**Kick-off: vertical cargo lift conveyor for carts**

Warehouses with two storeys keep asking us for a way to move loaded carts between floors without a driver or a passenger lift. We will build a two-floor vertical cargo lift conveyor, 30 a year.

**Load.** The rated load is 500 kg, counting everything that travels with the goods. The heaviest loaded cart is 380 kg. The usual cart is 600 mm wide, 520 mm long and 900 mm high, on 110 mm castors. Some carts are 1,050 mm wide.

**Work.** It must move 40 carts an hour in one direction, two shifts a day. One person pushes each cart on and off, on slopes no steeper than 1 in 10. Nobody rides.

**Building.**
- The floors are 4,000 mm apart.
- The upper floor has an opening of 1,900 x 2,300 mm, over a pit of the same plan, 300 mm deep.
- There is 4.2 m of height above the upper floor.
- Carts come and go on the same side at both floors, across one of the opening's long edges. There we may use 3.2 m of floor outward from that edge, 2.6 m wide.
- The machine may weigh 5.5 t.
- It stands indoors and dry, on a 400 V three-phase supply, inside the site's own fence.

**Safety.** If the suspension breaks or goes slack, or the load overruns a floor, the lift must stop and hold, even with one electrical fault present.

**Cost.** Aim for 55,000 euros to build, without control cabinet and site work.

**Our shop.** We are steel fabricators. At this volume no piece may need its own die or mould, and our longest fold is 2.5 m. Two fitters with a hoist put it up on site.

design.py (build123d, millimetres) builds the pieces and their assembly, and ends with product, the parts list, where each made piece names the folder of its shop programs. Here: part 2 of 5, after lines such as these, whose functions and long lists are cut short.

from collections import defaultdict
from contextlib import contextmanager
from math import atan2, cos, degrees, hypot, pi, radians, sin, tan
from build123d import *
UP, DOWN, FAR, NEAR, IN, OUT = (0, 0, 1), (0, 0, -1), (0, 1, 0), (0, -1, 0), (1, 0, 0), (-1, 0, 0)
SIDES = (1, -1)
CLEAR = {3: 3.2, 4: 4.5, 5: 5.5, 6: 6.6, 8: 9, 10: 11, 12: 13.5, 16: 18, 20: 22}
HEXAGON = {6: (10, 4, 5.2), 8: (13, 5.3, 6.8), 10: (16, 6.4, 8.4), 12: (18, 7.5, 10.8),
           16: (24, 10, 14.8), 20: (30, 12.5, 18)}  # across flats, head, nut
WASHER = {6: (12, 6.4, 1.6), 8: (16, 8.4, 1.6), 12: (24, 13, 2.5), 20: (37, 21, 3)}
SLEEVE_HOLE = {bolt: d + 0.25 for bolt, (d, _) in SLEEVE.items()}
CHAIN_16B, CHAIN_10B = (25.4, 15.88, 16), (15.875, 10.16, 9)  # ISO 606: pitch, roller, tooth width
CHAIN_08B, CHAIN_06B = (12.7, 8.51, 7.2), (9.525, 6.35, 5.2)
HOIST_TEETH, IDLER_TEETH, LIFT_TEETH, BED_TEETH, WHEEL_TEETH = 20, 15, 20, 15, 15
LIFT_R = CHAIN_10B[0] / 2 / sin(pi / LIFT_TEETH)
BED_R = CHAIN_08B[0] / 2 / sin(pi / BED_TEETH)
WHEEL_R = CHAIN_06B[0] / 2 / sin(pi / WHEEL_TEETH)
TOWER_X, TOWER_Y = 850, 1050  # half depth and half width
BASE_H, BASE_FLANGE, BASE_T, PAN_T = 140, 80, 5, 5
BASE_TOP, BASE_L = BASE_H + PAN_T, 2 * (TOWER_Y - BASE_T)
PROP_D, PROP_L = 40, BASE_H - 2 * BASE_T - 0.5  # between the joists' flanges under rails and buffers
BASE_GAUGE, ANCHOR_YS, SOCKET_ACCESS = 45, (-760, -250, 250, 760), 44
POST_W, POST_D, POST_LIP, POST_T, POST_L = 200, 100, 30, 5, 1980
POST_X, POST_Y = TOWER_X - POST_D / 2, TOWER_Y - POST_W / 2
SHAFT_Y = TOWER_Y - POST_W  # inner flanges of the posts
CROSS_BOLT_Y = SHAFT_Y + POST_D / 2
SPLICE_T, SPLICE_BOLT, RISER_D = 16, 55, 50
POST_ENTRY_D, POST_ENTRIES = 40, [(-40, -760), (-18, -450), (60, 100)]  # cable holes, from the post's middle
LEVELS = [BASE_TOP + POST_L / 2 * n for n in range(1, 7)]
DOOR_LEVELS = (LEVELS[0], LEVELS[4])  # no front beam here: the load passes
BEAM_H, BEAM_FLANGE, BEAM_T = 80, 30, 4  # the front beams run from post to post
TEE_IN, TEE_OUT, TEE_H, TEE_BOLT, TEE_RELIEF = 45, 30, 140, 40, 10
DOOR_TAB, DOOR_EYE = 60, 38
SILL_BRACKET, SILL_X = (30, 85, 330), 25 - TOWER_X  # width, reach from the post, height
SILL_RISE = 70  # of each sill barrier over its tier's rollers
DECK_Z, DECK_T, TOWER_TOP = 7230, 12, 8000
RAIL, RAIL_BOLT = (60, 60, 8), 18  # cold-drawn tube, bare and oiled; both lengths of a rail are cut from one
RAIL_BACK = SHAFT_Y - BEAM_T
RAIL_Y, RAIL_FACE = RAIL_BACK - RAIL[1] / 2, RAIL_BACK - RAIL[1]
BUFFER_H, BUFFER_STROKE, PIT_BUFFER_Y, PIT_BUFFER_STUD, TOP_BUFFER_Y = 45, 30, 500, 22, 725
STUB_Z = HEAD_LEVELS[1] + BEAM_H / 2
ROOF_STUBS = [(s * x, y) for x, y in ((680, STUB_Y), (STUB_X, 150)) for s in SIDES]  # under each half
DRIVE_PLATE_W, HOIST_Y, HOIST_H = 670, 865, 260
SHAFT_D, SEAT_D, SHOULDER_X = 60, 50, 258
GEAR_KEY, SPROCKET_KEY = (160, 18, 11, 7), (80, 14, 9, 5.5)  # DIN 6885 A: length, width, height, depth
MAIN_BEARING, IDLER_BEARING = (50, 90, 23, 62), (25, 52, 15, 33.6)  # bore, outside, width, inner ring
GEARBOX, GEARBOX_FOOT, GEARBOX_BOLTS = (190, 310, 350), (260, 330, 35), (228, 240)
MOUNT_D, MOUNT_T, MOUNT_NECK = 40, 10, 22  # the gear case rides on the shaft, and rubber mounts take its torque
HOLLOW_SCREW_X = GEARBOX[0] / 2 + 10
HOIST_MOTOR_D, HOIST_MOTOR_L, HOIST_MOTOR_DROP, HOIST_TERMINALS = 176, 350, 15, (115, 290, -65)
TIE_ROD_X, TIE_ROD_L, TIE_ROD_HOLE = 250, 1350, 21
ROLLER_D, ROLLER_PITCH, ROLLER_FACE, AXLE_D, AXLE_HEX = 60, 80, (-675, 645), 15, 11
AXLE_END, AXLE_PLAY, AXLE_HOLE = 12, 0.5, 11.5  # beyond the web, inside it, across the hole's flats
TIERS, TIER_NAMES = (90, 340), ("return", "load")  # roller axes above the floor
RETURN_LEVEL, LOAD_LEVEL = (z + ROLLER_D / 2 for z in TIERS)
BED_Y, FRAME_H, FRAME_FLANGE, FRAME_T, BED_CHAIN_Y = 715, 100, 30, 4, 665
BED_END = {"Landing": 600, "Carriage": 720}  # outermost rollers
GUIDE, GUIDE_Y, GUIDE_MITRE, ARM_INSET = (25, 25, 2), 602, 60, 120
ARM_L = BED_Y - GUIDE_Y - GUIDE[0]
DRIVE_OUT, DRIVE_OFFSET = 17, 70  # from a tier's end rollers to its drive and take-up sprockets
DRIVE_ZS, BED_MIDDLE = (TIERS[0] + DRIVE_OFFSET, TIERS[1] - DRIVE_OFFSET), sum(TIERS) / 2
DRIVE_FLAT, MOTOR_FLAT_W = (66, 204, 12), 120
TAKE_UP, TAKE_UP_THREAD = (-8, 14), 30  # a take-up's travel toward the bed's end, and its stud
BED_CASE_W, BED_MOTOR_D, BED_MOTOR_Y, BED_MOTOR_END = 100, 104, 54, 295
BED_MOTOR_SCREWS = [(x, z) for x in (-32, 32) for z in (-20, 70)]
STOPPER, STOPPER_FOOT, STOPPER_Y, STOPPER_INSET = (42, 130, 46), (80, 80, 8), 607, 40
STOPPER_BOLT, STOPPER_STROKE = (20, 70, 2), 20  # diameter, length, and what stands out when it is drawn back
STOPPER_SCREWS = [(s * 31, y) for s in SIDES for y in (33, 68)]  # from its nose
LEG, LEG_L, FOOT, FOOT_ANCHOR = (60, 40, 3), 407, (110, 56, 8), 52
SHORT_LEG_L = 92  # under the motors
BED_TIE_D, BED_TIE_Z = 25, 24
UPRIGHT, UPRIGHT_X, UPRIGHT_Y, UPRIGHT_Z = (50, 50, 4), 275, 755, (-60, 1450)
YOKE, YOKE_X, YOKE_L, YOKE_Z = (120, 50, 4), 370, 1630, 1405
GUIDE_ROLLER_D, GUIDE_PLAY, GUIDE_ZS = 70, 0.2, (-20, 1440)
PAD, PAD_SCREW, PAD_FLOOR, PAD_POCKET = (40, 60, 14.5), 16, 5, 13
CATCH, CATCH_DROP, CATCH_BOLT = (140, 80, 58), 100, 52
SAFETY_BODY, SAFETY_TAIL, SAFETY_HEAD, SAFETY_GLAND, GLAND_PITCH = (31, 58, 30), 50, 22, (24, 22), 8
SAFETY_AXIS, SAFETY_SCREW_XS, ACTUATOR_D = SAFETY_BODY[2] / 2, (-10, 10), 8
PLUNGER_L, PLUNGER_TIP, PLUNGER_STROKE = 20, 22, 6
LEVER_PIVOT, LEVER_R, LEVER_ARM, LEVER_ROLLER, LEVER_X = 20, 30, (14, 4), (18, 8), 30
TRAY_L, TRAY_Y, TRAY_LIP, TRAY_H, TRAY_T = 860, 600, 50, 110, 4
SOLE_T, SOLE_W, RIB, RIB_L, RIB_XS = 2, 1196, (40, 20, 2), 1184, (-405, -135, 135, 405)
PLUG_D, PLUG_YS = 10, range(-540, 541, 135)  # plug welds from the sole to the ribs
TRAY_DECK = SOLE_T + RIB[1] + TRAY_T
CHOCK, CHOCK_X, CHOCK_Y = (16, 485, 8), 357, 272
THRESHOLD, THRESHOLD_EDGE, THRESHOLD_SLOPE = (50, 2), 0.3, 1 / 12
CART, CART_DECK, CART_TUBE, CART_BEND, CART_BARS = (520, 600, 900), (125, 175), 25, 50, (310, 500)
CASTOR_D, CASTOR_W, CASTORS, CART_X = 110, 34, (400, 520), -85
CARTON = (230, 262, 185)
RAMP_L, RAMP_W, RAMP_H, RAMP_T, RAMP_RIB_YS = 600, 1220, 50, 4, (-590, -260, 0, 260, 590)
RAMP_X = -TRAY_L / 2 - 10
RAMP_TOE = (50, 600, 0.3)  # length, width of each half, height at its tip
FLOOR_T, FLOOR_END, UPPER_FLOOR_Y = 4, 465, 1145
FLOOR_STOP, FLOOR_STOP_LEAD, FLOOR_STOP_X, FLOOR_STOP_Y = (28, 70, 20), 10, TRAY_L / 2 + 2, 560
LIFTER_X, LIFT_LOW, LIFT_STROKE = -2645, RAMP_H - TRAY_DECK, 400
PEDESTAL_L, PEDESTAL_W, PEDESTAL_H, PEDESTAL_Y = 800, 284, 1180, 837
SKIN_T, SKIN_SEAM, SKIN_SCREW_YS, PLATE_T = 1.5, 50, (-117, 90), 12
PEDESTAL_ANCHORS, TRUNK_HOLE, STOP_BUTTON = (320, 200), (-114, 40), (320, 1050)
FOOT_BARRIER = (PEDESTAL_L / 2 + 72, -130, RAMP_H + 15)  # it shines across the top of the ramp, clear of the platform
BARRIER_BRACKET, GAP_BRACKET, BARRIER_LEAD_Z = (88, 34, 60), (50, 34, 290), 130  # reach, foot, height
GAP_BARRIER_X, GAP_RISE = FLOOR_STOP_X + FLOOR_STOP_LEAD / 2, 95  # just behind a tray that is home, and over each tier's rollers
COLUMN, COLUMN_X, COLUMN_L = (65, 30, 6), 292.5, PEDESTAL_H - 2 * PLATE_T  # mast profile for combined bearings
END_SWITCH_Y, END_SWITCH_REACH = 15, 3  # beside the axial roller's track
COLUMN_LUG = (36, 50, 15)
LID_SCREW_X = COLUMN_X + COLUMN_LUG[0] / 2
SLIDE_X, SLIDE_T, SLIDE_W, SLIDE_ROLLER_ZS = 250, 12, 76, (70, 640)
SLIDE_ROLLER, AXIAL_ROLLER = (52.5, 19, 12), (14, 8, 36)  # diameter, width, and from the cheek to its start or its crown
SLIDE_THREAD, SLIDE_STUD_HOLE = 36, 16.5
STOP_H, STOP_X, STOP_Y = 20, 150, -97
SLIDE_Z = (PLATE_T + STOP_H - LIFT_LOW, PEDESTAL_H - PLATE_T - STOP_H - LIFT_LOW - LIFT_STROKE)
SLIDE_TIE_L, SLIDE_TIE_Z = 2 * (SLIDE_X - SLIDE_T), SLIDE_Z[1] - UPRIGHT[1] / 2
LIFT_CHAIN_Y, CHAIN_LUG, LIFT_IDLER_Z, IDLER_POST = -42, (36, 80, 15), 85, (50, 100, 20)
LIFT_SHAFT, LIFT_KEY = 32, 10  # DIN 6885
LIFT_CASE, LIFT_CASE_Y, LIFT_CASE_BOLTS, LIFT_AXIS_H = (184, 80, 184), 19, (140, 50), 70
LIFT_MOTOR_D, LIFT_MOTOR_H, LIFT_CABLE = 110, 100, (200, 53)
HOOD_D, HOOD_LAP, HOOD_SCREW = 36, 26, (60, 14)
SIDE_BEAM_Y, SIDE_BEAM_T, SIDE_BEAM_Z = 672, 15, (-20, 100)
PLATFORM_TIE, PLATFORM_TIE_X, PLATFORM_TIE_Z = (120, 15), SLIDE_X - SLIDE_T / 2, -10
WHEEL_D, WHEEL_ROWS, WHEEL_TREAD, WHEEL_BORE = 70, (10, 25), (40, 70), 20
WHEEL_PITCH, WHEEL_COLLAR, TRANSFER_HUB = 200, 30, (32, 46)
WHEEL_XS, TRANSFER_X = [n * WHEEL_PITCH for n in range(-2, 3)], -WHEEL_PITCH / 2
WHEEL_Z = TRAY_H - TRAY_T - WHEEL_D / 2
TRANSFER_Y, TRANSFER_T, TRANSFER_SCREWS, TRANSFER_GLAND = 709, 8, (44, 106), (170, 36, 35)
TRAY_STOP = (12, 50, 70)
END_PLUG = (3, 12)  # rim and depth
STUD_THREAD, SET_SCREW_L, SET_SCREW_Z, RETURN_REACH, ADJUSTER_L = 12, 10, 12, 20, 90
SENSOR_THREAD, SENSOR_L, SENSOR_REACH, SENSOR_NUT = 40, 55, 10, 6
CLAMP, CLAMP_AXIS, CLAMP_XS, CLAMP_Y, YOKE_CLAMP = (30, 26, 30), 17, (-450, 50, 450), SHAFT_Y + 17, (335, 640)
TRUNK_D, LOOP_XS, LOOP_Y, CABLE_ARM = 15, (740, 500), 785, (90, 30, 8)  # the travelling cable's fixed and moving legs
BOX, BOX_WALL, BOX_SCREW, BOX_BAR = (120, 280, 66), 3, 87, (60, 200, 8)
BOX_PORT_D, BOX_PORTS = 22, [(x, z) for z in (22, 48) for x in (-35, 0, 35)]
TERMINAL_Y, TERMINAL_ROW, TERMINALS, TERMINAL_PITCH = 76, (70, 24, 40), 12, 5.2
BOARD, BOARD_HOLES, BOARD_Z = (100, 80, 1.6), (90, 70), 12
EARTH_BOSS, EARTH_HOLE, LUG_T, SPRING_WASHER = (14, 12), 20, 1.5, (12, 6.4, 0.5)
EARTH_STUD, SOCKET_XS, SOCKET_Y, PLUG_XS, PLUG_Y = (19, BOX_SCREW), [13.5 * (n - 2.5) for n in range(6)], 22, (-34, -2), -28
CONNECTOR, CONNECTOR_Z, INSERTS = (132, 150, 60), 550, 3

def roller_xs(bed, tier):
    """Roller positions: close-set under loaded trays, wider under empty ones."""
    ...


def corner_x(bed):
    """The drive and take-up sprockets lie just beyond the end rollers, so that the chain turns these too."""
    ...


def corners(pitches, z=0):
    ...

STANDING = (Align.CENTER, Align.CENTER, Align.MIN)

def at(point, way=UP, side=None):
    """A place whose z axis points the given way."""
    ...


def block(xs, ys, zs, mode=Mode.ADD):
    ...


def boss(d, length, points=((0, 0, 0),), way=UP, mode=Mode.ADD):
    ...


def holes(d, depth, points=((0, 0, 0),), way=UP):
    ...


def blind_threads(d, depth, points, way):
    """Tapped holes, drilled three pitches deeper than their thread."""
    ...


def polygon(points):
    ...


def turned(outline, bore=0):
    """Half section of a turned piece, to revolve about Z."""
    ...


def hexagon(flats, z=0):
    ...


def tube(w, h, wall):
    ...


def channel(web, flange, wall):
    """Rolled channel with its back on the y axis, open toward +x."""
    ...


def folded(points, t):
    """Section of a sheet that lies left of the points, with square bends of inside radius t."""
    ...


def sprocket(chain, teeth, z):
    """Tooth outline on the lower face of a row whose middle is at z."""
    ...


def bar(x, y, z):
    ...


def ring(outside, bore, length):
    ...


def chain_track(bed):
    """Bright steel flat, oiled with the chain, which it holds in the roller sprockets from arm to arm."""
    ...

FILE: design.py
def make_carriage_chain_track():
    return chain_track("Carriage")


def drive_flat(width, centre_hole, screws=()):
    """Flat that ties the two far frames together and carries a corner sprocket of each tier's chain; +x toward the bed's end."""
    edge, height, t = DRIVE_FLAT[0] / 2, *DRIVE_FLAT[1:]
    with BuildPart() as part:
        block((edge - width, edge), (-height / 2, height / 2), (0, t))
        for z in DRIVE_ZS:
            holes(centre_hole, t, [(0, z - BED_MIDDLE)])
            for across, along in screws:
                holes(8, t, [(-along, z - BED_MIDDLE + across)])
    return part.part


def make_motor_flat():
    return drive_flat(MOTOR_FLAT_W, 32, BED_MOTOR_SCREWS)


def make_take_up_flat():
    """Each slot takes up more than two links of its chain."""
    slack, taut = TAKE_UP
    with BuildPart() as part:
        add(drive_flat(DRIVE_FLAT[0], CLEAR[12]))
        with BuildSketch(), Locations(*[((slack + taut) / 2, z - BED_MIDDLE) for z in DRIVE_ZS]):
            SlotCenterToCenter(taut - slack, CLEAR[12])
        extrude(amount=DRIVE_FLAT[2], mode=Mode.SUBTRACT)
    return part.part


def make_stopper_seat():
    """Bridges frame and guide; origin under the stopper's nose."""
    half = STOPPER_FOOT[0] / 2
    with BuildPart() as part:
        block((-half, half), (BED_Y - ARM_L - STOPPER_Y, BED_Y - STOPPER_Y), (-GUIDE[1], 0))
        holes(8, GUIDE[1], STOPPER_SCREWS, DOWN)
    return part.part


def leg(length):
    with BuildPart() as part:
        extrude(tube(*LEG), length)
        holes(SLEEVE_HOLE[10], LEG[1], [(0, -LEG[1] / 2, BED_TIE_Z - FOOT[2])], FAR)
    return part.part


def make_leg():
    return leg(LEG_L)


def make_short_leg():
    return leg(SHORT_LEG_L)


def make_leg_foot():
    with BuildPart() as part:
        with Locations(((FOOT[0] - LEG[0]) / 2 - 8, 0)):
            Box(*FOOT, align=STANDING)
        fillet(part.edges().filter_by(Axis.Z), 6)
        holes(CLEAR[12], FOOT[2], [(FOOT_ANCHOR, 0)])
    return part.part


def make_bed_tie():
    with BuildPart() as part:
        Cylinder(BED_TIE_D / 2, 2 * BED_Y)
        blind_threads(10, 20, [(0, 0, BED_Y)], DOWN)
        blind_threads(10, 20, [(0, 0, -BED_Y)], UP)
    return part.part


# ======== Trays, ramps and floor plates

def make_tray_deck():
    """Its lips ride on the platform's wheels, so that its floor can come down to the ramp."""
    floor, lip, edge = TRAY_DECK - TRAY_T, TRAY_H - TRAY_T, TRAY_Y + TRAY_LIP
    with BuildPart() as part:
        section = [(-edge, lip), (-TRAY_Y, lip), (-TRAY_Y, floor), (TRAY_Y, floor), (TRAY_Y, lip), (edge, lip)]
        extrude(Plane.YZ * folded(section, TRAY_T), TRAY_L / 2, both=True)
    return part.part


def make_tray_sole():
    with BuildPart() as part:
        Box(TRAY_L, SOLE_W, SOLE_T, align=STANDING)
        holes(PLUG_D, SOLE_T, [(x, y) for x in RIB_XS for y in PLUG_YS])
    return part.part


def make_tray_rib():
    with BuildPart() as part:
        extrude(Plane.XZ * tube(*RIB), RIB_L / 2, both=True)
    return part.part


def make_wheel_stop():
    return bar(*CHOCK)


def make_threshold():
    """At the tray's open end. A push of 180 N takes an axle of the heaviest cart over it; the conveyors, at 0.3 m/s2, don't."""
    foot, height = THRESHOLD[0] / 2, THRESHOLD[1]
    half = [(foot, 0), (foot, THRESHOLD_EDGE), (foot - (height - THRESHOLD_EDGE) / THRESHOLD_SLOPE, height)]
    with BuildPart() as part:
        extrude(Plane.XZ * polygon(half + [(-x, z) for x, z in half[::-1]]), CHOCK[1] / 2, both=True)
    return part.part


def make_floor_stop():
    """Stands behind the lowered tray, so that a boarding cart can't push it inward; its slope leads the tray down."""
    length, height, t = FLOOR_STOP
    with BuildPart() as part:
        extrude(polygon([(0, 0), (length, 0), (length, height), (FLOOR_STOP_LEAD, height), (0, RAMP_H)]), t / 2, both=True)
    return part.part


def make_ramp():
    return bar(RAMP_L, RAMP_W, RAMP_T)


def make_ramp_toe():
    """Half of the wedge that leads a castor up to the ramp's edge; its back lies against that edge."""
    (length, width, tip), slope = RAMP_TOE, atan2(RAMP_H - RAMP_T, RAMP_L)
    outline = [(-length, 0), (0, 0), (-RAMP_T * sin(slope), RAMP_T * cos(slope)), (-length, tip)]
    with BuildPart() as part:
        extrude(Plane.XZ * polygon(outline), width / 2, both=True)
    return part.part


def make_ramp_rib():
    slope, toe, heel = (RAMP_H - RAMP_T) / RAMP_L, 80, RAMP_L - 10
    with BuildPart() as part:
        extrude(polygon([(toe, 0), (heel, 0), (heel, heel * slope), (toe, toe * slope)]), RAMP_T, both=True)
    return part.part


def pedestal_anchors():
    return [(x, s * PEDESTAL_Y + y) for s in SIDES for x, y, _ in corners(PEDESTAL_ANCHORS)]


def make_lower_floor_plate():
    """Let into the floor; it keeps the ramp and the two pedestals in place."""
    reach = PEDESTAL_Y + PEDESTAL_W / 2
    with BuildPart() as part:
        block((-PEDESTAL_L / 2, PEDESTAL_L / 2), (-reach, reach), (0, FLOOR_T))
        block((RAMP_X - RAMP_L - RAMP_TOE[0], FLOOR_END), (-RAMP_W / 2, RAMP_W / 2), (0, FLOOR_T))
        holes(CLEAR[12], FLOOR_T, pedestal_anchors())
    return part.part


def make_upper_floor_plate():
    with BuildPart() as part:
        block((RAMP_X - RAMP_L - RAMP_TOE[0], FLOOR_END), (-UPPER_FLOOR_Y, UPPER_FLOOR_Y), (0, FLOOR_T))
        holes(CLEAR[12], FLOOR_T, pedestal_anchors())
    return part.part


# ======== Pedestals, from their middle, with +y away from the lane

def pedestal_plate():
    """Blank of the foot and the lid: the covers are screwed to its ends."""
    half = PEDESTAL_L / 2 - SKIN_T
    with BuildPart() as part:
        Box(2 * half, PEDESTAL_W - 2 * SKIN_T, PLATE_T)
        fillet(part.edges().filter_by(Axis.Z), 2)
        blind_threads(6, 17, [(half, y) for y in SKIN_SCREW_YS], OUT)
        blind_threads(6, 17, [(-half, y) for y in SKIN_SCREW_YS], IN)
    return part.part


def make_pedestal_foot():
    with BuildPart() as part:
        add(pedestal_plate())
        with GridLocations(*PEDESTAL_ANCHORS, 2, 2):
            Hole(CLEAR[12] / 2)
        with Locations(*[(s * (SLIDE_X - SLIDE_T / 2), STOP_Y) for s in SIDES]):
            Hole(4)
    return part.part


def make_pedestal_lid():
    """Turned over for the near pedestal, so that both motors point at the tower."""
    with BuildPart() as part:
        add(pedestal_plate())
        with Locations((0, LIFT_CASE_Y)), GridLocations(*LIFT_CASE_BOLTS, 2, 2):
            Hole(CLEAR[10] / 2)
        with GridLocations(2 * LID_SCREW_X, 0, 2, 1):
            Hole(CLEAR[10] / 2)
        with GridLocations(2 * STOP_X, 0, 2, 1):
            Hole(4)
        with Locations(*[(s * LIFT_R, LIFT_CHAIN_Y) for s in SIDES]):
            Hole(13)
        with Locations(LIFT_CABLE):
            Hole(8)
    return part.part


def make_column():
    """Its root radii of 4 are left out"""
    with BuildPart() as part:
        extrude(channel(*COLUMN).rotate(Axis.Z, 90), COLUMN_L)
        holes(12, COLUMN[2], [(END_SWITCH_Y, 0, z - PLATE_T) for z in end_switch_heights()], FAR)
    return part.part


def end_switch_heights():
    """The end switches look through the column's web at the slide's lower roller."""
    return [LIFT_LOW + SLIDE_ROLLER_ZS[0] + travel for travel in (0, LIFT_STROKE)]


def make_column_lug():
    with BuildPart() as part:
        Box(*COLUMN_LUG, align=STANDING)
        holes(10, COLUMN_LUG[2])
    return part.part


def make_idler_post():
    """It bears both strands of the lift chain when the motor drives the platform down onto its stops."""
    with BuildPart() as part:
        Box(*IDLER_POST, align=(Align.CENTER, Align.MIN, Align.MIN))
        holes(16, IDLER_POST[2], [(0, LIFT_IDLER_Z - PLATE_T)])
    return part.part


def skin_holes(y):
    holes(CLEAR[6], PEDESTAL_L, [(-PEDESTAL_L / 2, y, z) for z in (PLATE_T / 2, PEDESTAL_H - PLATE_T / 2)], IN)


def make_pedestal_cover():
    x, y = PEDESTAL_L / 2, PEDESTAL_W / 2
    seam = SKIN_SEAM - y + 0.5
    with BuildPart() as part:
        extrude(folded([(x, seam), (x, y), (-x, y), (-x, seam)], SKIN_T), PEDESTAL_H)
        skin_holes(SKIN_SCREW_YS[1])
    return part.part


def lane_panel(side):
    """Cover toward the lane, slotted for the slide's arms and the transfer shaft."""
    x, y = PEDESTAL_L / 2, PEDESTAL_W / 2
    reach = LIFT_LOW + LIFT_STROKE + SIDE_BEAM_Z[1] + 15
    with BuildPart() as part:
        extrude(folded([(-x, SKIN_SEAM - y), (-x, -y), (x, -y), (x, SKIN_SEAM - y)], SKIN_T), PEDESTAL_H)
        skin_holes(SKIN_SCREW_YS[0])
        with BuildSketch(Plane.XZ.offset(y)):
            with Locations((TRANSFER_X, 0)):
                SlotOverall(2 * reach, WHEEL_BORE + 4, rotation=90)
            with GridLocations(2 * SLIDE_X - SLIDE_T, 0, 2, 1):
                SlotOverall(2 * reach, SLIDE_T + 4, rotation=90)
        extrude(amount=-SKIN_T, mode=Mode.SUBTRACT)
        holes(20, SKIN_T, [(side * x, *TRUNK_HOLE)], (-side, 0, 0))
        holes(20, SKIN_T, [(x, TRUNK_HOLE[0], BARRIER_LEAD_Z)], OUT)
        if side < 0:
            holes(22.3, SKIN_T, [(STOP_BUTTON[0], -y, STOP_BUTTON[1])], FAR)  # IEC 60947-5-1 D22
    return part.part


def make_far_lane_panel():
    return lane_panel(1)


def make_near_lane_panel():
    return lane_panel(-1)


def panel_bracket(size, beam_x, heights):
    """Its foot lies on the end of a lane panel, on x = 0."""
    reach, foot, height = size
    with BuildPart() as part:
        extrude(folded([(0, foot), (0, 0), (reach, 0)], BEAM_T), height / 2, both=True)
        holes(12, BEAM_T, [(beam_x - PEDESTAL_L / 2, 0, z) for z in heights], FAR)
    return part.part


def make_barrier_bracket():
    return panel_bracket(BARRIER_BRACKET, FOOT_BARRIER[0], [0])


def make_gap_bracket():
    """Carries a light barrier for each tier, which sees a tray in the gap between platform and landing."""
    return panel_bracket(GAP_BRACKET, GAP_BARRIER_X, [z - BED_MIDDLE for z in TIERS])


def make_sprocket_hood():
    """Origin at the foot of the gear case's face."""
    x, top, bend = LIFT_CASE[0] / 2, LIFT_CASE[2] + SKIN_T, 3 * SKIN_T
    with BuildPart() as part:
        extrude(folded([(-x, -0.5), (-x, -HOOD_D), (x, -HOOD_D), (x, -0.5)], SKIN_T), top - bend)
        extrude(Plane.YZ * folded([(HOOD_LAP, top), (-HOOD_D, top), (-HOOD_D, 0)], SKIN_T), x - bend, both=True)
        holes(CLEAR[6], SKIN_T, [(s * HOOD_SCREW[0], HOOD_SCREW[1], top) for s in SIDES], DOWN)
    return part.part


def make_slide_cheek():
    """Flat, with x away from the lane and y up."""
    nose, half = SIDE_BEAM_Y + SIDE_BEAM_T - PEDESTAL_Y, SLIDE_W / 2
    (bottom, top), arm = SLIDE_Z, SIDE_BEAM_Z[1]
    with BuildPart() as part:
        extrude(polygon([(nose, bottom), (half, bottom), (half, top), (-half, top), (-half, arm + 40),
                         (-half - 40, arm), (nose, arm)]), SLIDE_T / 2, both=True)
        with Locations(*[(0, z) for z in SLIDE_ROLLER_ZS]):
            Hole(SLIDE_STUD_HOLE / 2)
    return part.part


def make_slide_tie():
    with BuildPart() as part:
        extrude(Plane.YZ * tube(*UPRIGHT), SLIDE_TIE_L / 2, both=True)
        holes(4, UPRIGHT[1], way=DOWN)  # vent
    return part.part


def make_chain_lug():
    with BuildPart() as part:
        with Locations((0, (CHAIN_LUG[1] - CHAIN_LUG[0]) / 2)):
            Box(*CHAIN_LUG)
        Hole(CLEAR[10] / 2)
    return part.part


def make_transfer_plate():
    with BuildPart() as part:
        Box(SLIDE_TIE_L, 2 * (WHEEL_Z - SLIDE_Z[0]), TRANSFER_T, align=STANDING)
        with Locations((TRANSFER_X, 0)):
            Hole(WHEEL_BORE / 2 + 3)
            with GridLocations(*TRANSFER_SCREWS, 2, 2):
                Hole(3)
    return part.part


def make_platform_beam():
    with BuildPart() as part:
        block((-TRAY_L / 2, TRAY_L / 2), SIDE_BEAM_Z, (0, SIDE_BEAM_T))
        fillet(part.edges().filter_by(Axis.Z), 10)
        holes(16, SIDE_BEAM_T, [(x, WHEEL_Z) for x in WHEEL_XS])
        holes(WHEEL_BORE + 6, SIDE_BEAM_T, [(TRANSFER_X, WHEEL_Z)])
    return part.part


def make_tray_stop():
    return bar(*TRAY_STOP)


def make_platform_tie():
    """Welded in line with the slides' arms: the two ties carry one side across if its chain or brake lets go."""
    with BuildPart() as part:
        Box(PLATFORM_TIE[0], 2 * SIDE_BEAM_Y, PLATFORM_TIE[1])
    return part.part


# ======== Electrics

def make_box_bar():
    with BuildPart() as part:
        Box(*BOX_BAR, align=STANDING)
        holes(5, BOX_BAR[2], [(0, s * BOX_SCREW) for s in SIDES])
    return part.part


def make_earth_boss():
    """Welded to the frame and left bare on top, so that an earth lug is clamped on steel alone."""
    return ring(EARTH_BOSS[0], 6, EARTH_BOSS[1])


def make_sensor_board():
    with BuildPart() as part:
        Box(*BOARD, align=STANDING)
        holes(CLEAR[3], BOARD[2], corners(BOARD_HOLES))
    return part.part


# ======== Bought units

def make_hoist_gearmotor():
    """Origin on the hollow shaft's axis."""
    (width, length, height), foot = GEARBOX, GEARBOX_FOOT
    x, y, z = HOIST_TERMINALS
    with BuildPart() as part:
        boss(HOIST_MOTOR_D, HOIST_MOTOR_L, [(0, length / 2, -HOIST_MOTOR_DROP)], FAR)
        fillet(part.edges().sort_by(Axis.Y)[-1], 18)
        boss(HOIST_MOTOR_D + 14, 16, [(0, length / 2 + 60, -HOIST_MOTOR_DROP)], FAR)  # motor flange
        block((0, x + 25), (y - 55, y + 55), (z, z + 100))  # terminal box
        with Locations((0, 0, MOUNT_T - HOIST_H)):
            Box(width, length, height, align=STANDING)
            Box(*foot, align=STANDING)
        fillet(part.edges().group_by(Axis.Z)[-1], 8)
        holes(CLEAR[12], foot[2], corners(GEARBOX_BOLTS, MOUNT_T - HOIST_H))
        holes(85, width, [(-width / 2, 0)], IN)
    return part.part


def make_hoist_output():
    length = GEARBOX[0] + 40
    with BuildPart() as part:
        Cylinder(85 / 2 - 0.1, length)
        Hole(SHAFT_D / 2)
        block((0, SHAFT_D / 2 + 4.4), (-GEAR_KEY[1] / 2, GEAR_KEY[1] / 2), (-length, length), Mode.SUBTRACT)
        holes(6, SHAFT_D, [(0, 0, HOLLOW_SCREW_X)], FAR)
    return part.part


def make_drive_mount():
    """Half of a two-part mount; the bolt bears on its bonded washer and sleeve, which are drawn as one with the rubber"""
    with BuildPart() as part:
        boss(MOUNT_D, MOUNT_T)
        boss(MOUNT_NECK, DECK_T / 2, way=DOWN)
        Hole(6.25)
    return part.part


def make_lift_gearmotor():
    """Origin under the middle of the gear case; the output shaft fits from either side."""
    length, width, _ = LIFT_CASE
    with BuildPart() as part:
        Box(*LIFT_CASE, align=STANDING)
        fillet(part.edges().filter_by(Axis.Y).group_by(Axis.Z)[-1], 4)
        for d, start, reach in ((70, 0, 14), (LIFT_MOTOR_D, 14, 105), (LIFT_MOTOR_D - 8, 119, 85)):  # neck, motor, brake
            boss(d, reach, [(length / 2 + start, 0, LIFT_MOTOR_H)], IN)
        fillet(part.edges().sort_by(Axis.X)[-1], 12)
        holes(LIFT_SHAFT + 0.2, width, [(0, -width / 2, LIFT_AXIS_H)], FAR)
        holes(10, 20, corners(LIFT_CASE_BOLTS))
        holes(6, 18, hood_threads(), DOWN)
    return part.part


def hood_threads():
    return corners((2 * HOOD_SCREW[0], LIFT_CASE[1] - 2 * HOOD_SCREW[1]), LIFT_CASE[2])


def make_bed_gearmotor():
    """Origin where the output leaves its mounting face; the motor lies along z."""
    with BuildPart() as part:
        block((-48, 48), (0, BED_CASE_W), (-45, 95))
        fillet(part.edges().filter_by(Axis.Y), 10)
        boss(BED_MOTOR_D, BED_MOTOR_END - 95, [(0, BED_MOTOR_Y, 95)])
        fillet(part.edges().sort_by(Axis.Z)[-1], 12)
        holes(20.2, 80, way=FAR)
        holes(CLEAR[8], BED_CASE_W, [(u, 0, v) for u, v in BED_MOTOR_SCREWS], FAR)
    return part.part


def make_stopper():
    """Origin under its nose. A spring holds its bolt in the way of the tray's side; its coil draws the bolt back."""
    with BuildPart() as part:
        Box(*STOPPER, align=(Align.CENTER, Align.MIN, Align.MIN))
        fillet(part.edges().filter_by(Axis.Y).group_by(Axis.Z)[-1], 6)
        Box(*STOPPER_FOOT, align=(Align.CENTER, Align.MIN, Align.MIN))
        holes(STOPPER_BOLT[0] + 0.2, STOPPER_BOLT[1] - STOPPER_BOLT[2], [(0, 0, STOPPER[2] / 2)], FAR)
        holes(CLEAR[8], STOPPER_FOOT[2], STOPPER_SCREWS)
    return part.part


def make_stopper_bolt():
    d, length, proud = STOPPER_BOLT
    with BuildPart() as part:
        boss(d, length, [(0, 0, proud)], DOWN)
        chamfer(part.edges().sort_by(Axis.Z)[-1], 1)
    return part.part


def make_transfer_gearmotor():
    with BuildPart() as part:
        block((-40, 40), (0, 68), (-40, 40))
        fillet(part.edges().filter_by(Axis.Y), 8)
        block((-32, 32), (0, 8), (-63, 63))
        boss(2 * TRANSFER_GLAND[2], 165, [(35, TRANSFER_GLAND[1])], IN)
        holes(WHEEL_BORE + 0.2, 55, way=FAR)
        holes(CLEAR[6], 8, [(x, 0, z) for x, z, _ in corners(TRANSFER_SCREWS)], FAR)
    return part.part


def keyed_output(d, inside, outside, key):
    """A gear motor's output shaft with its parallel key; z = 0 is the case's face."""
    with BuildPart() as part:
        boss(d, inside + outside, [(0, 0, -inside)])
        chamfer(part.edges().sort_by(Axis.Z)[-1], 0.8)
        block((0, d / 2 + key / 3), (-key / 2, key / 2), (outside - 23, outside - 2))
    return part.part


def make_lift_output():
    return keyed_output(LIFT_SHAFT, LIFT_CASE[1], 26, LIFT_KEY)


def make_bed_output():
    return keyed_output(20, 79, 66, 6)


def make_transfer_output():
    end = TRANSFER_Y - SIDE_BEAM_Y + TRANSFER_HUB[1]
    with BuildPart() as part:
        boss(WHEEL_BORE, 54 + end, [(0, 0, -54)])
        chamfer(part.edges().sort_by(Axis.Z)[-1], 0.8)
        block((-WHEEL_BORE, 2 - WHEEL_BORE / 2), (-WHEEL_BORE, WHEEL_BORE), (end - 30, end), Mode.SUBTRACT)  # flat
    return part.part


def hub_sprocket(chain, teeth, bore, hub, key):
    """Stock sprocket with keyway and set screw; z = 0 is the middle of its teeth."""
    with BuildPart() as part:
        extrude(sprocket(chain, teeth, 0), chain[2])
        boss(hub, 19, way=DOWN)
        Hole(bore / 2)
        block((0, bore / 2 + key / 3 + 0.3), (-key / 2, key / 2), (-hub, hub), Mode.SUBTRACT)
        holes(6, hub, [(0, 0, -SET_SCREW_Z)], OUT)
    return part.part


def make_lift_sprocket():
    return hub_sprocket(CHAIN_10B, LIFT_TEETH, LIFT_SHAFT, 65, LIFT_KEY)


def make_bed_sprocket():
    return hub_sprocket(CHAIN_08B, BED_TEETH, 20, 42, 6)


def stud(d, collar, length):
    """Fixed part of a wheel unit: M12 thread below z = 0, then a collar and the bearing's axle."""
    with BuildPart() as part:
        boss(12, STUD_THREAD, way=DOWN)
        boss(d + 4, collar)
        boss(d, length)
        extrude(hexagon(8, length), -6, mode=Mode.SUBTRACT)
    return part.part


def tyre(d, width, start):
    with BuildPart() as part:
        boss(d, width, [(0, 0, start)])
        chamfer(part.edges().filter_by(GeomType.CIRCLE), 2)
        Hole(10.1)
    return part.part


def loose_sprocket(chain, teeth, z):
    with BuildPart() as part:
        extrude(sprocket(chain, teeth, z), chain[2])
        boss(40, 12, [(0, 0, z - 6)])
        Hole(8.1)
    return part.part


def make_guide_stud():
    return stud(20, 24, 55)


def make_guide_roller():
    return tyre(GUIDE_ROLLER_D, 30, 25)


def make_slide_stud():
    """Hub of a combined bearing; the axial roller, which runs on the column's web, is drawn as one with it"""
    (_, width, start), (d, length, crown) = SLIDE_ROLLER, AXIAL_ROLLER
    with BuildPart() as part:
        boss(16, SLIDE_THREAD, way=DOWN)
        extrude(hexagon(27), start - 1)
        boss(20, start + width)
        boss(d, length, [(-length / 2, 0, crown - d / 2)], IN)
    return part.part


def make_slide_roller():
    return tyre(*SLIDE_ROLLER)


def make_take_up_stud():
    """Its flange bridges the slot, and its nut clamps it there."""
    with BuildPart() as part:
        add(stud(16, BED_Y - BED_CHAIN_Y - 7, BED_Y - BED_CHAIN_Y + 6))
        boss(WHEEL_COLLAR, 6)
        boss(12, TAKE_UP_THREAD, way=DOWN)
    return part.part


def make_take_up_sprocket():
    return loose_sprocket(CHAIN_08B, BED_TEETH, BED_Y - BED_CHAIN_Y)

def make_return_stud():
    with BuildPart() as part:
        add(stud(16, RETURN_REACH - 7, RETURN_REACH + 6))
        boss(WHEEL_COLLAR, RETURN_REACH - 7)
        boss(16, IDLER_POST[2], way=DOWN)
    return part.part


def make_return_sprocket():
    return loose_sprocket(CHAIN_10B, LIFT_TEETH, RETURN_REACH)


def double_sprocket():
    with BuildPart() as part:
        boss(32, WHEEL_TREAD[0], [(0, 0, 3)])
        for z in WHEEL_ROWS:
            extrude(sprocket(CHAIN_06B, WHEEL_TEETH, z), CHAIN_06B[2])
    return part.part


def make_tray_wheel():
    with BuildPart() as part:
        boss(WHEEL_D, WHEEL_TREAD[1] - WHEEL_TREAD[0], [(0, 0, WHEEL_TREAD[0])])
        chamfer(part.edges().filter_by(GeomType.CIRCLE), 4)
        add(double_sprocket())
        Hole(WHEEL_BORE / 2 + 0.1)
    return part.part


def make_transfer_sprocket():
    """It only pulls the chains: no weight stands on the gear motor's shaft."""
    with BuildPart() as part:
        add(double_sprocket())
        boss(36, TRANSFER_HUB[1] - TRANSFER_HUB[0], [(0, 0, TRANSFER_HUB[0])])
        Hole(WHEEL_BORE / 2)
        holes(6, WHEEL_D, [(0, 0, sum(TRANSFER_HUB) / 2)], OUT)
    return part.part


def make_wheel_stud():
    with BuildPart() as part:
        add(stud(WHEEL_BORE, 2.5, WHEEL_TREAD[1]))
        boss(WHEEL_COLLAR, 2.5)
        boss(16, SIDE_BEAM_T, way=DOWN)
    return part.part


def make_roller():
    start, end = ROLLER_FACE
    with BuildPart() as part:
        boss(ROLLER_D, end - start, [(0, 0, start)])
        boss(40, 35, [(0, 0, end)])
        extrude(sprocket(CHAIN_08B, BED_TEETH, BED_CHAIN_Y), CHAIN_08B[2])
        holes(ROLLER_D - 4, end - start - 24, [(0, 0, start + 12)])
        Hole(AXLE_D / 2 + 0.25)
    return part.part


def make_roller_axle():
    with BuildPart() as part:
        Cylinder(AXLE_D / 2, 2 * (BED_Y - FRAME_T - AXLE_PLAY))
        extrude(hexagon(AXLE_HEX), BED_Y + AXLE_END, both=True)
    return part.part


def chain_loop(chain, radius, bends, others=()):
    """Endless roller chain round equal sprockets; link plates as bands, no rollers in the teeth"""
    pitch, roller, width = chain
    inner, plate = width / 2 + 0.2, pitch / 4

    def hull(r):
        with BuildSketch() as sketch:
            if len(bends) == 2:
                SlotCenterPoint((Vector(bends[0]) + Vector(bends[1])) / 2, bends[1], 2 * r)
            else:
                Polygon(*bends, align=None)
                offset(amount=r)
        return sketch.sketch

    band, line = hull(radius + 0.45 * pitch) - hull(radius - 0.45 * pitch), hull(radius).wire()
    links = round(line.length / pitch)
    spots = [line @ (n / links) for n in range(links)]
    free = [p for p in spots if all((p - Vector(c)).length > radius + roller for c in [*bends, *others])]
    with BuildPart() as part:
        boss(roller, 2 * inner, [(p.X, p.Y, -inner) for p in free])
        extrude(Pos(0, 0, inner) * band, plate, UP)
        extrude(Pos(0, 0, -inner) * band, plate, DOWN)
    return part.part


def bed_chain(bed):
    """One tier's: it runs along all the roller sprockets, on y = 0, and back round the drive and take-up sprockets."""
    end, corner = BED_END[bed], corner_x(bed)
    bends = [(-corner, -DRIVE_OFFSET), (corner, -DRIVE_OFFSET), (end, 0), (-end, 0)]
    return chain_loop(CHAIN_08B, BED_R, bends, [(x, 0) for z in TIERS for x in roller_xs(bed, z)])


def make_landing_chain():
    return bed_chain("Landing")


def make_carriage_chain():
    return bed_chain("Carriage")


def make_wheel_chain():
    return chain_loop(CHAIN_06B, WHEEL_R, [(0, 0), (WHEEL_PITCH, 0)])


def make_transfer_chain():
    return chain_loop(CHAIN_06B, WHEEL_R, [(0, 0), (WHEEL_PITCH / 2, 0)])


def make_chain_adjuster():
    """M10 stud with a cross hole at each end for the two ends of a 10B chain."""
    with BuildPart() as part:
        Cylinder(5, ADJUSTER_L)
        holes(5.1, 10, [(0, -5, s * (ADJUSTER_L / 2 - 7)) for s in SIDES], FAR)
    return part.part


def make_main_inner_ring():
    return ring(MAIN_BEARING[3], MAIN_BEARING[0], MAIN_BEARING[2])


def make_main_outer_ring():
    return ring(MAIN_BEARING[1], MAIN_BEARING[3] + 0.6, MAIN_BEARING[2])


def make_idler_inner_ring():
    return ring(IDLER_BEARING[3], IDLER_BEARING[0], IDLER_BEARING[2])


def make_idler_outer_ring():
    return ring(IDLER_BEARING[1], IDLER_BEARING[3] + 0.6, IDLER_BEARING[2])


def parallel_key(length, width, height, _):
    with BuildPart() as part:
        with BuildSketch():
            SlotOverall(length, width)
        extrude(amount=height)
    return part.part


def make_gear_key():
    return parallel_key(*GEAR_KEY)


def make_sprocket_key():
    return parallel_key(*SPROCKET_KEY)


def buffer(d, height, thread, length=STUD_THREAD):
    with BuildPart() as part:
        boss(d, height)
        fillet(part.edges().sort_by(Axis.Z)[-1], d / 10)
        boss(thread, length, way=DOWN)
    return part.part


def make_pit_buffer():
    return buffer(80, BUFFER_H, 10, PIT_BUFFER_STUD)


def make_top_buffer():
    return buffer(50, BUFFER_H, 10)


def make_slide_stop():
    return buffer(30, STOP_H, 8)


def make_safety_gear():
    jaw = RAIL[0] / 2 + 3
    with BuildPart() as part:
        Box(*CATCH, align=STANDING)
        chamfer(part.edges().filter_by(Axis.Z), 8)
        block((-jaw, jaw), (-CATCH[1], CATCH[1]), (PAD[2] - 2.5, CATCH[2]), Mode.SUBTRACT)
        holes(CLEAR[10], CATCH[2], [(s * CATCH_BOLT, 0) for s in SIDES])
    return part.part


def barrel_sensor():
    """M12 x 1 barrel to IEC 60947-5-2, its active face on z = 0 and its plug above."""
    with BuildPart() as part:
        boss(12, SENSOR_THREAD)
        boss(15, SENSOR_L - SENSOR_THREAD, [(0, 0, SENSOR_THREAD)])
    return part.part


def make_proximity_switch():
    return barrel_sensor()


def make_floor_switch():
    return barrel_sensor()


def make_tray_eye():
    return barrel_sensor()


def make_photo_eye():
    return barrel_sensor()


def safety_switch(head_end):
    """Body to EN 50047, its back on z = 0 and its head toward +y; the M20 gland is drawn as one with it"""
    width, length, depth = SAFETY_BODY
    with BuildPart() as part:
        block((-width / 2, width / 2), (-SAFETY_TAIL, length - SAFETY_TAIL), (0, depth))
        fillet(part.edges().filter_by(Axis.Z), 2)
        with Locations(at((0, 0, SAFETY_AXIS), FAR)):
            Box(SAFETY_HEAD, SAFETY_HEAD, head_end, align=STANDING)
        boss(*SAFETY_GLAND, [(0, -SAFETY_TAIL, SAFETY_AXIS)], NEAR)
        holes(CLEAR[4], depth, [(x, 0) for x in SAFETY_SCREW_XS])
    return part.part


def make_chain_switch():
    with BuildPart() as part:
        add(safety_switch(PLUNGER_TIP - PLUNGER_L / 2))
        holes(ACTUATOR_D + 0.2, PLUNGER_L + PLUNGER_STROKE, [(0, PLUNGER_TIP, SAFETY_AXIS)], NEAR)
    return part.part


def make_chain_switch_plunger():
    with BuildPart() as part:
        boss(ACTUATOR_D, PLUNGER_L, way=DOWN)
        fillet(part.edges().sort_by(Axis.Z)[-1], 1)
    return part.part


def make_final_limit_switch():
    """Its head is turned a quarter round, so that the lever's shaft lies along x."""
    with BuildPart() as part:
        add(safety_switch(LEVER_PIVOT + SAFETY_HEAD / 2))
        holes(ACTUATOR_D + 0.2, SAFETY_HEAD, [(0, LEVER_PIVOT, SAFETY_AXIS)], IN)
    return part.part


def make_final_limit_lever():
    """Origin in the middle of the switch's head; the roller turns on its pin, but is drawn as one with the arm"""
    (d, width), (arm_w, arm_t) = LEVER_ROLLER, LEVER_ARM
    face = LEVER_X - width / 2
    with BuildPart() as part:
        boss(ACTUATOR_D, face)
        with BuildSketch(Plane.XY.offset(face)):
            SlotCenterPoint((LEVER_R / 2, 0), (LEVER_R, 0), arm_w)
        extrude(amount=-arm_t)
        boss(d, width, [(LEVER_R, 0, face)])
    return part.part


def make_reflector():
    with BuildPart() as part:
        boss(30, 6)
        boss(12, STUD_THREAD, way=DOWN)
    return part.part


def make_stop_button():
    with BuildPart() as part:
        revolve(turned([(11, -45), (11, 0), (15, 0), (15, 8), (9, 8), (9, 14), (20, 14), (20, 21), (14, 26)]), Axis.Z)
    return part.part


def make_button_nut():
    return ring(30, 22, 6)


def grommet(hole, wall, bore):
    neck, bead, rim = hole / 2, hole / 2 + 0.8, hole / 2 + 1.5
    with BuildPart() as part:
        revolve(turned([(neck - 0.5, -wall - 2), (bead, -wall), (neck, -wall), (neck, 0), (rim, 0), (rim, 2)], bore), Axis.Z)
    return part.part


def make_grommet():
    return grommet(20, SKIN_T, TRUNK_D + 0.4)


def make_box_grommet():
    """Its membrane grips the cable, and stays shut in a spare entry; drawn open to the largest cable"""
    return grommet(BOX_PORT_D, BOX_WALL, 17.4)


def make_post_grommet():
    return grommet(POST_ENTRY_D, POST_T, 34)


def end_plug(w, h, wall):
    """Closes a hollow section; its ribs are drawn as one plain spigot"""
    with BuildPart() as part:
        for inset, length, way in zip((0, wall), END_PLUG, (UP, DOWN)):
            with BuildSketch():
                RectangleRounded(w - 2 * inset, h - 2 * inset, 1.5 * wall - inset)
            extrude(amount=length, dir=way)
        chamfer(part.edges().group_by(Axis.Z)[-1], 1)
    return part.part


def make_leg_plug():
    return end_plug(*LEG)


def make_upright_plug():
    return end_plug(*UPRIGHT)


def make_yoke_plug():
    return end_plug(*YOKE)


def make_cable_clamp():
    """Weld plate, two plastic halves and their screws as one block"""
    with BuildPart() as part:
        Box(*CLAMP, align=STANDING)
        holes(TRUNK_D + 0.2, CLAMP[0], [(-CLAMP[0] / 2, 0, CLAMP_AXIS)], IN)
    return part.part


def ring_terminal(barrel):
    with BuildPart() as part:
        boss(12, LUG_T)
        block((0, 8), (-barrel / 2, barrel / 2), (0, LUG_T))
        block((8, 18), (-barrel / 2, barrel / 2), (0, barrel))
        holes(6.4, LUG_T)
    return part.part


def make_earth_lug():
    return ring_terminal(5)


def make_bond_lug():
    return ring_terminal(8)


def make_spring_washer():
    return ring(*SPRING_WASHER)


def make_junction_box():
    length = BOX[1]
    with BuildPart() as part:
        Box(*BOX, align=STANDING)
        fillet(part.edges().filter_by(Axis.Z), 6)
        offset(amount=-BOX_WALL, openings=part.faces().sort_by(Axis.Z)[-1])
        boss(8, BOARD_Z, corners(BOARD_HOLES))
        holes(3, 8, corners(BOARD_HOLES, BOARD_Z), DOWN)
        holes(CLEAR[5], BOX_WALL, [(0, s * BOX_SCREW) for s in SIDES])
        holes(EARTH_HOLE, BOX_WALL, [EARTH_STUD])
        holes(BOX_PORT_D, length, [(x, -length / 2, z) for x, z in BOX_PORTS], FAR)
    return part.part


def make_box_lid():
    with BuildPart() as part:
        Box(BOX[0], BOX[1], 4, align=STANDING)
        fillet(part.edges().filter_by(Axis.Z), 6)
    return part.part


def make_terminal_row():
    with BuildPart() as part:
        Box(*TERMINAL_ROW, align=(Align.CENTER, Align.MAX, Align.MIN))
        with Locations((0, -TERMINAL_ROW[1] / 2, TERMINAL_ROW[2])), GridLocations(TERMINAL_PITCH, 0, TERMINALS, 1):
            Box(3, 14, 8, mode=Mode.SUBTRACT)
    return part.part


def make_base_connector():
    """The contacts in its three wells are left out"""
    with BuildPart() as part:
        Box(56, 2 * BOX_SCREW + 16, BOX_WALL, align=STANDING)
        Box(*CONNECTOR, align=STANDING)
        with Locations((0, 0, CONNECTOR[2])), GridLocations(CONNECTOR[0] / INSERTS, 0, INSERTS, 1):
            Box(36, 110, 36, mode=Mode.SUBTRACT)
        holes(CLEAR[5], BOX_WALL, [(0, s * BOX_SCREW) for s in SIDES])
    return part.part


def anchor(d, grip):
    """An anchor bolt without the length that is set in the concrete"""
    with BuildPart() as part:
        boss(d, grip + 1.3 * d, [(0, 0, -grip)])
        extrude(hexagon(HEXAGON[d][0]), HEXAGON[d][2])
    return part.part


def make_tower_anchor():
    return anchor(20, BASE_T)


def make_leg_anchor():
    return anchor(12, FOOT[2])


def make_pedestal_anchor():
    return anchor(12, PLATE_T + FLOOR_T)


def make_cart():
    """Roll cage with three tube sides, open toward the ramp."""
    x, y, top = CART[0] / 2 - CART_TUBE / 2 - 2, CART[1] / 2 - CART_TUBE / 2 - 2, CART[2] - CART_TUBE / 2
    gap = CART_TUBE + 2
    hoops = [((-x, y), (x - gap, y)), ((-x, -y), (x - gap, -y)), ((x, gap / 2 - y), (x, y - gap / 2))]
    with BuildPart() as part:
        block((-CART[0] / 2, CART[0] / 2), (-CART[1] / 2, CART[1] / 2), CART_DECK)
        for a, b in hoops:
            with BuildLine() as path:
                FilletPolyline((*a, CART_DECK[1]), (*a, top), (*b, top), (*b, CART_DECK[1]), radius=CART_BEND)
            with BuildSketch(Plane((*a, CART_DECK[1]))):
                Circle(CART_TUBE / 2)
            sweep(path=path.line)
            boss(18, hypot(b[0] - a[0], b[1] - a[1]), [(*a, z) for z in CART_BARS], IN if a[1] == b[1] else FAR)
        for u, v, _ in corners(CASTORS):
            inner = v - (CASTOR_W / 2 + 1) * v / abs(v)
            block((u - 20, u + 20), (inner, inner - 6 * v / abs(v)), (CASTOR_D / 2 - 15, CART_DECK[0]))
    return part.part


def make_castor_tyre():
    with BuildPart() as part:
        Cylinder(CASTOR_D / 2, CASTOR_W)
        fillet(part.edges().filter_by(GeomType.CIRCLE), 8)
        Hole(CASTOR_D / 3)
    return part.part


def make_castor_hub():
    with BuildPart() as part:
        Cylinder(CASTOR_D / 3, CASTOR_W + 2)
    return part.part


def make_carton():
    with BuildPart() as part:
        Box(*CARTON, align=STANDING)
        chamfer(part.edges(), 3)
    return part.part


# ======== Standard fasteners

def make_bolt(d, length):
    with BuildPart() as part:
        extrude(hexagon(HEXAGON[d][0]), HEXAGON[d][1])
        boss(d, length, way=DOWN)
    return part.part


def make_nut(d):
    with BuildPart() as part:
        extrude(hexagon(HEXAGON[d][0]), HEXAGON[d][2])
        holes(d, HEXAGON[d][2])
    return part.part


def make_lock_nut(d):
    flats, _, height = HEXAGON[d]
    with BuildPart() as part:
        extrude(hexagon(flats), height)
        boss(0.94 * flats, height + 0.3 * d)
        Hole(d / 2)
    return part.part


def make_sensor_nut():
    with BuildPart() as part:
        extrude(hexagon(HEXAGON[12][0]).rotate(Axis.Z, 30), SENSOR_NUT)
        holes(12, SENSOR_NUT)
    return part.part


def make_cap_screw(d, length):
    head, key = {3: (5.5, 2.5), 4: (7, 3), 5: (8.5, 4), 6: (10, 5), 8: (13, 6)}[d]
    with BuildPart() as part:
        boss(head, d)
        boss(d, length, way=DOWN)
        extrude(hexagon(key, d), -0.55 * d, mode=Mode.SUBTRACT)
    return part.part


def make_button_screw(d, length):
    head, height, key = {6: (10.5, 3.3, 4), 10: (17.5, 5.5, 6)}[d]
    with BuildPart() as part:
        boss(head, height)
        fillet(part.edges().sort_by(Axis.Z)[-1], 0.85 * height)
        boss(d, length, way=DOWN)
        extrude(hexagon(key, height), -0.6 * height, mode=Mode.SUBTRACT)
    return part.part


def make_set_screw():
    with BuildPart() as part:
        boss(6, SET_SCREW_L, way=DOWN)
        extrude(hexagon(3), -3.5, mode=Mode.SUBTRACT)
    return part.part


def make_tie_rod():
    with BuildPart() as part:
        boss(20, TIE_ROD_L, way=DOWN)
    return part.part


def make_washer(d):
    return ring(*WASHER[d])


# ======== Erection: where each copy goes, what it moves with, how it is joined and when it goes in

PLACES, BODIES = defaultdict(list), defaultdict(list, tower=[])
JOINS, ORDER, JOINTS, COUPLES, FOLLOWERS, DRIVES, STOPS, SPRINGS, CABLES, TOOLS = ([] for _ in range(10))
MOTOR_CABLE, SENSOR_CABLE, SAFETY_CABLE, TRUNK_CABLE, HEAD_CABLE = ((d, "grey rubber") for d in (9, 5, 6, TRUNK_D, 12))
BOARD_LEAD, EARTH_LEAD, EARTH_BOND = (3, "blue plastic"), (3, "green plastic"), (6, "green plastic")
HOIST_CHAIN, LIFT_CHAIN = (11, "#86bcbc paint", (14, 0, 0)), (6, "blackened steel", (0, 8, 0))


def numbers(vector):
    return [round(value, 3) for value in vector]


class Fitter:
    """Puts copies on one body, in coordinates of its own, one step after another."""

    def __init__(self, frame=Location(), body="tower", steps=ORDER):
        self.frame, self.body, self.steps = frame, body, steps

    def moved(self, place=Location(), body=None):
        return Fitter(self.frame * place, body or self.body, self.steps)

    def side(self, s):
        """The far side as it is, the near side turned half round."""
        return self.moved(Rot(0, 0, 90 - 90 * s))

    def point(self, point):
        return (self.frame * Pos(*point)).position

    def way(self, way):
        return numbers(self.point(way) - self.frame.position)

    def copy(self, piece, place, body=None):
        PLACES[piece].append(self.frame * place)
        BODIES[body or self.body].append(name := f"{piece}-{len(PLACES[piece])}")
        return name

    def screw_on_washer(self, piece, points, way=UP, travel=130):
        """M6 fasteners with a washer that spreads their load."""
        self.screw("Washer M6", points, way, travel)
        self.screw(piece, [Vector(point) + Vector(way) * WASHER[6][2] for point in points], way, travel)

    def screw_in_post(self, piece, points, way, travel, mouth):
        """Fasteners that are brought in through the open side of a post."""
        names = [self.copy(piece, at(point, way)) for point in points]
        self.steps.append({"put": names, "path": [self.way(Vector(way) * travel), self.way(Vector(mouth) * POST_W)]})

    def sensor(self, piece, tip, way, lock, travel=80):
        """Screwed in until its gap is right, and locked by a nut so far behind its face."""
        with self.moved(at(tip, way)).aside("sensor", travel=travel) as g:
            g.put(piece)
            g.put("Sensor nut", Pos(0, 0, lock), DOWN)

    def step(self, names, way, travel):
        self.steps.append({"put": names, "from": self.way(way), "travel": travel} if way else {"put": names, "in_place": "wound"})

    def put(self, piece, place=Location(), way=UP, travel=150, **joins):
        """One copy, or a list of them; weld=..., press=... name what they are joined to."""
        many = isinstance(place, list)
        names = [self.copy(piece, one) for one in (place if many else [place])]
        self.step(names, way, travel)
        for kind, others in joins.items():
            JOINS.extend([name, other, kind] for name in names for other in ([others] if isinstance(others, str) else others))
        return names if many else names[0]

    def screw(self, piece, points, way=UP, travel=130):
        """Fasteners whose heads look the given way."""
        return self.put(piece, [at(point, way) for point in points], way, travel)

    def unit(self, fixed, moving, place, way, body=None, moving_place=None, travel=150):
        """The fixed and the moving part of a bought unit."""
        names = [self.copy(fixed, place), self.copy(moving, moving_place or place, body)]
        self.step(names, way, travel)
        return names

    @contextmanager
    def aside(self, name, way=UP, travel=500):
        """A group that is built on the bench and then put in."""
        bench = Fitter(self.frame, self.body, [])
        yield bench
        name = f"{name} {sum(step.get('group', '').rpartition(' ')[0] == name for step in ORDER) + 1}"
        ORDER.append({"group": name, "steps": bench.steps})
        self.step(["@" + name], way, travel)

    def joint(self, name, kind, point, axis, moves=None, **more):
        JOINTS.append({"name": name, "type": kind, "on": self.body, "moves": moves or name,
                       "at": numbers(self.point(point)), "axis": self.way(axis), **more})

    def via(self, *points):
        return [(self.body, self.point(point)) for point in points]


def cable(kind, route):
    """Lays a cable along straight runs, with a bend of four diameters' radius at each corner."""
    d, finish = kind
    route = [stop for n, stop in enumerate(route) if not n or (stop[1] - route[n - 1][1]).length > 0.1]
    runs = [b[1] - a[1] for a, b in zip(route, route[1:])]
    through = [(*route[0], runs[0])]
    for (body, corner), before, after in zip(route[1:], runs, runs[1:]):
        back = min(4 * d * tan(radians(before.get_angle(after)) / 2), 0.49 * before.length, 0.49 * after.length)
        if back > 0.5:
            through.append((body, corner - before.normalized() * back, before))
        through.append((body, corner + after.normalized() * back, after))
    through.append((*route[-1], runs[-1]))
    CABLES.append({"d": d, "finish": finish, "through": [[body, numbers(p), numbers(way.normalized())] for body, p, way in through]})


def strand(kind, *stations):
    """A load chain through (fitter, point, way), drawn as its two rows of link plates"""
    d, finish, aside = kind
    for s in SIDES:
        through = [[f.body, numbers(f.point(Vector(point) + Vector(aside) * s)), f.way(way)] for f, point, way in stations]
        CABLES.append({"d": d, "finish": finish, "through": through})


def chained(follows, drive, between, chain):
    COUPLES.append({"follows": follows, "drive": drive, "between": between, "belt": chain})


def hung(follows, drive, ratio):
    COUPLES.append({"follows": follows, "drive": drive, "ratio": ratio, "cable": True})


def fit_earth_lug(f, place, lug, lead=50):
    """Clamped on the bare top of an earth boss; gives the way out of its barrel."""
    f = f.moved(place * Pos(0, 0, EARTH_BOSS[1]))
    f.put(lug)
    f.put("Spring washer", Pos(0, 0, LUG_T))
    f.screw("Screw M6x12", [(0, 0, LUG_T + SPRING_WASHER[2])])
    return f.via((16, 0, 3), (lead, 0, 3))


def weld_box_bar(g, place, way, frame):
    box_bar = g.put("Box bar", place, way, weld=frame)
    g.put("Earth boss", place * Pos(*EARTH_STUD, BOX_BAR[2]), way, weld=box_bar)


def fit_box(f, place, inputs):
    """Junction box with two terminal rows and a sensor board, over the frame's earth boss; gives the way in at each entry."""
    f, row_z, row_y = f.moved(place * Pos(0, 0, BOX_BAR[2])), TERMINAL_ROW[2] - 5, TERMINAL_Y - TERMINAL_ROW[1] / 2
    rows = [f.copy("Terminal row", Rot(0, 0, turn) * Pos(0, TERMINAL_Y, BOX_WALL)) for turn in (0, 180)]
    f.step([f.copy("Junction box", Location()), *rows], UP, 150)
    f.screw("Screw M5x10", [(0, s * BOX_SCREW, BOX_WALL) for s in SIDES])
    earth = fit_earth_lug(f, Pos(*EARTH_STUD), "Earth lug", 33)
    for s in SIDES:
        f.screw("Box grommet", [(u, s * BOX[1] / 2, z) for u, z in BOX_PORTS], (0, s, 0), 10)
    f.put("Sensor board", Pos(0, 0, BOARD_Z))
    f.screw("Screw M3x8", corners(BOARD_HOLES, BOARD_Z + BOARD[2]))
    f.put("Box lid", Pos(0, 0, BOX[2]))
    cable(EARTH_LEAD, earth + f.via((52, row_y, 25), (TERMINAL_ROW[0] / 2, row_y, 25)))
    for u, v, end in [(u, PLUG_Y, BOTTOM) for u in PLUG_XS] + [(u, SOCKET_Y, TOP) for u in SOCKET_XS[:inputs]]:
        cable(BOARD_LEAD, f.via((u, end * (TERMINAL_Y - TERMINAL_ROW[1]), row_z), (u, v, row_z), (u, v, BOARD_Z + 9)))

    def entry(end, n, lead=70):
        x, z = BOX_PORTS[n]
        return f.via((x, end * (BOX[1] / 2 + lead), z), (x, end * (BOX[1] / 2 - 20), z), (0.75 * x, end * TERMINAL_Y, min(z, row_z)))

    return entry


TOP, BOTTOM = 1, -1
POST_CORNERS = [(i, j) for i in SIDES for j in SIDES]
RISER = (-POST_X, POST_Y)  # the front far post carries the cables
DOOR_BARRIER = (-TOWER_X - DOOR_EYE, CROSS_BOLT_Y - TEE_IN - TEE_RELIEF - 2 * BEAM_T)
SILL_Y, SILL_ZS = SHAFT_Y - SILL_BRACKET[1], (RETURN_LEVEL + SILL_RISE, LOAD_LEVEL + SILL_RISE)
FIXED_CLAMP = Vector(LOOP_XS[0] + CLAMP_AXIS, LOOP_Y, LEVELS[3] - CABLE_ARM[1])
WELDED_ON_BEAMS = [  # pieces and places, each welded on the one before
    *([("Roof stub", Pos(s * x, s * y, STUB_Z))] for x, y in ROOF_STUBS for s in SIDES),
    *([("Cable clamp", Pos(x, CLAMP_Y, LEVELS[3] + BEAM_H / 2))] for x in CLAMP_XS),
    [("Cable arm", at((FIXED_CLAMP.X, RAIL_BACK - CABLE_ARM[0] / 2, FIXED_CLAMP.Z), IN)), ("Cable clamp", at(FIXED_CLAMP, OUT, UP))]]


def post_box_place(z):
    return at((POST_T - TOWER_X, POST_Y, z), IN)


def post_earth_places(door):
    """A boss on each face of the riser post's web: for the conductor between the floors, and for the strap to the landing."""
    z = door + POST_ENTRIES[0][1]
    return at((POST_T - TOWER_X, POST_Y, z), IN, FAR if door == DOOR_LEVELS[0] else DOWN), at((-TOWER_X, POST_Y, z), OUT, UP)


def fit_base(f):
    with f.aside("base") as g:
        side = g.put("Base side", Pos(0, TOWER_Y - BASE_T / 2))
        ends = [g.side(s).put("Base end", Pos(-TOWER_X, 0, BASE_H / 2), weld=side) for s in SIDES]
        for s, end in zip(SIDES, ends):
            g.side(s).put("Post cap", [Pos(-POST_X, j * POST_Y, BASE_H - BASE_T - SPLICE_T) for j in SIDES], IN, weld=end)
        joists = g.put("Base joist", [Pos(n * UPRIGHT_X - BASE_GAUGE, 0, BASE_H / 2) for n in (-1, 0, 1)], weld=side)
        for n, joist in zip((-1, 0, 1), joists):
            y = PIT_BUFFER_Y if n else RAIL_Y
            g.put("Joist prop", [Pos(n * UPRIGHT_X, s * y, BASE_H - BASE_T - PROP_L) for s in SIDES], IN, 100, weld=joist)
        g.put("Base side", Pos(0, BASE_T / 2 - TOWER_Y), NEAR, weld=ends + joists)
    f.screw("Tower anchor", [(s * (TOWER_X - BASE_GAUGE), y, BASE_T) for s in SIDES for y in ANCHOR_YS], travel=200)
    for s in SIDES:
        f.side(s).put("Pan", Pos(0, 0, BASE_H))
    return f.screw("Pit buffer", corners((2 * UPRIGHT_X, 2 * PIT_BUFFER_Y), BASE_TOP))
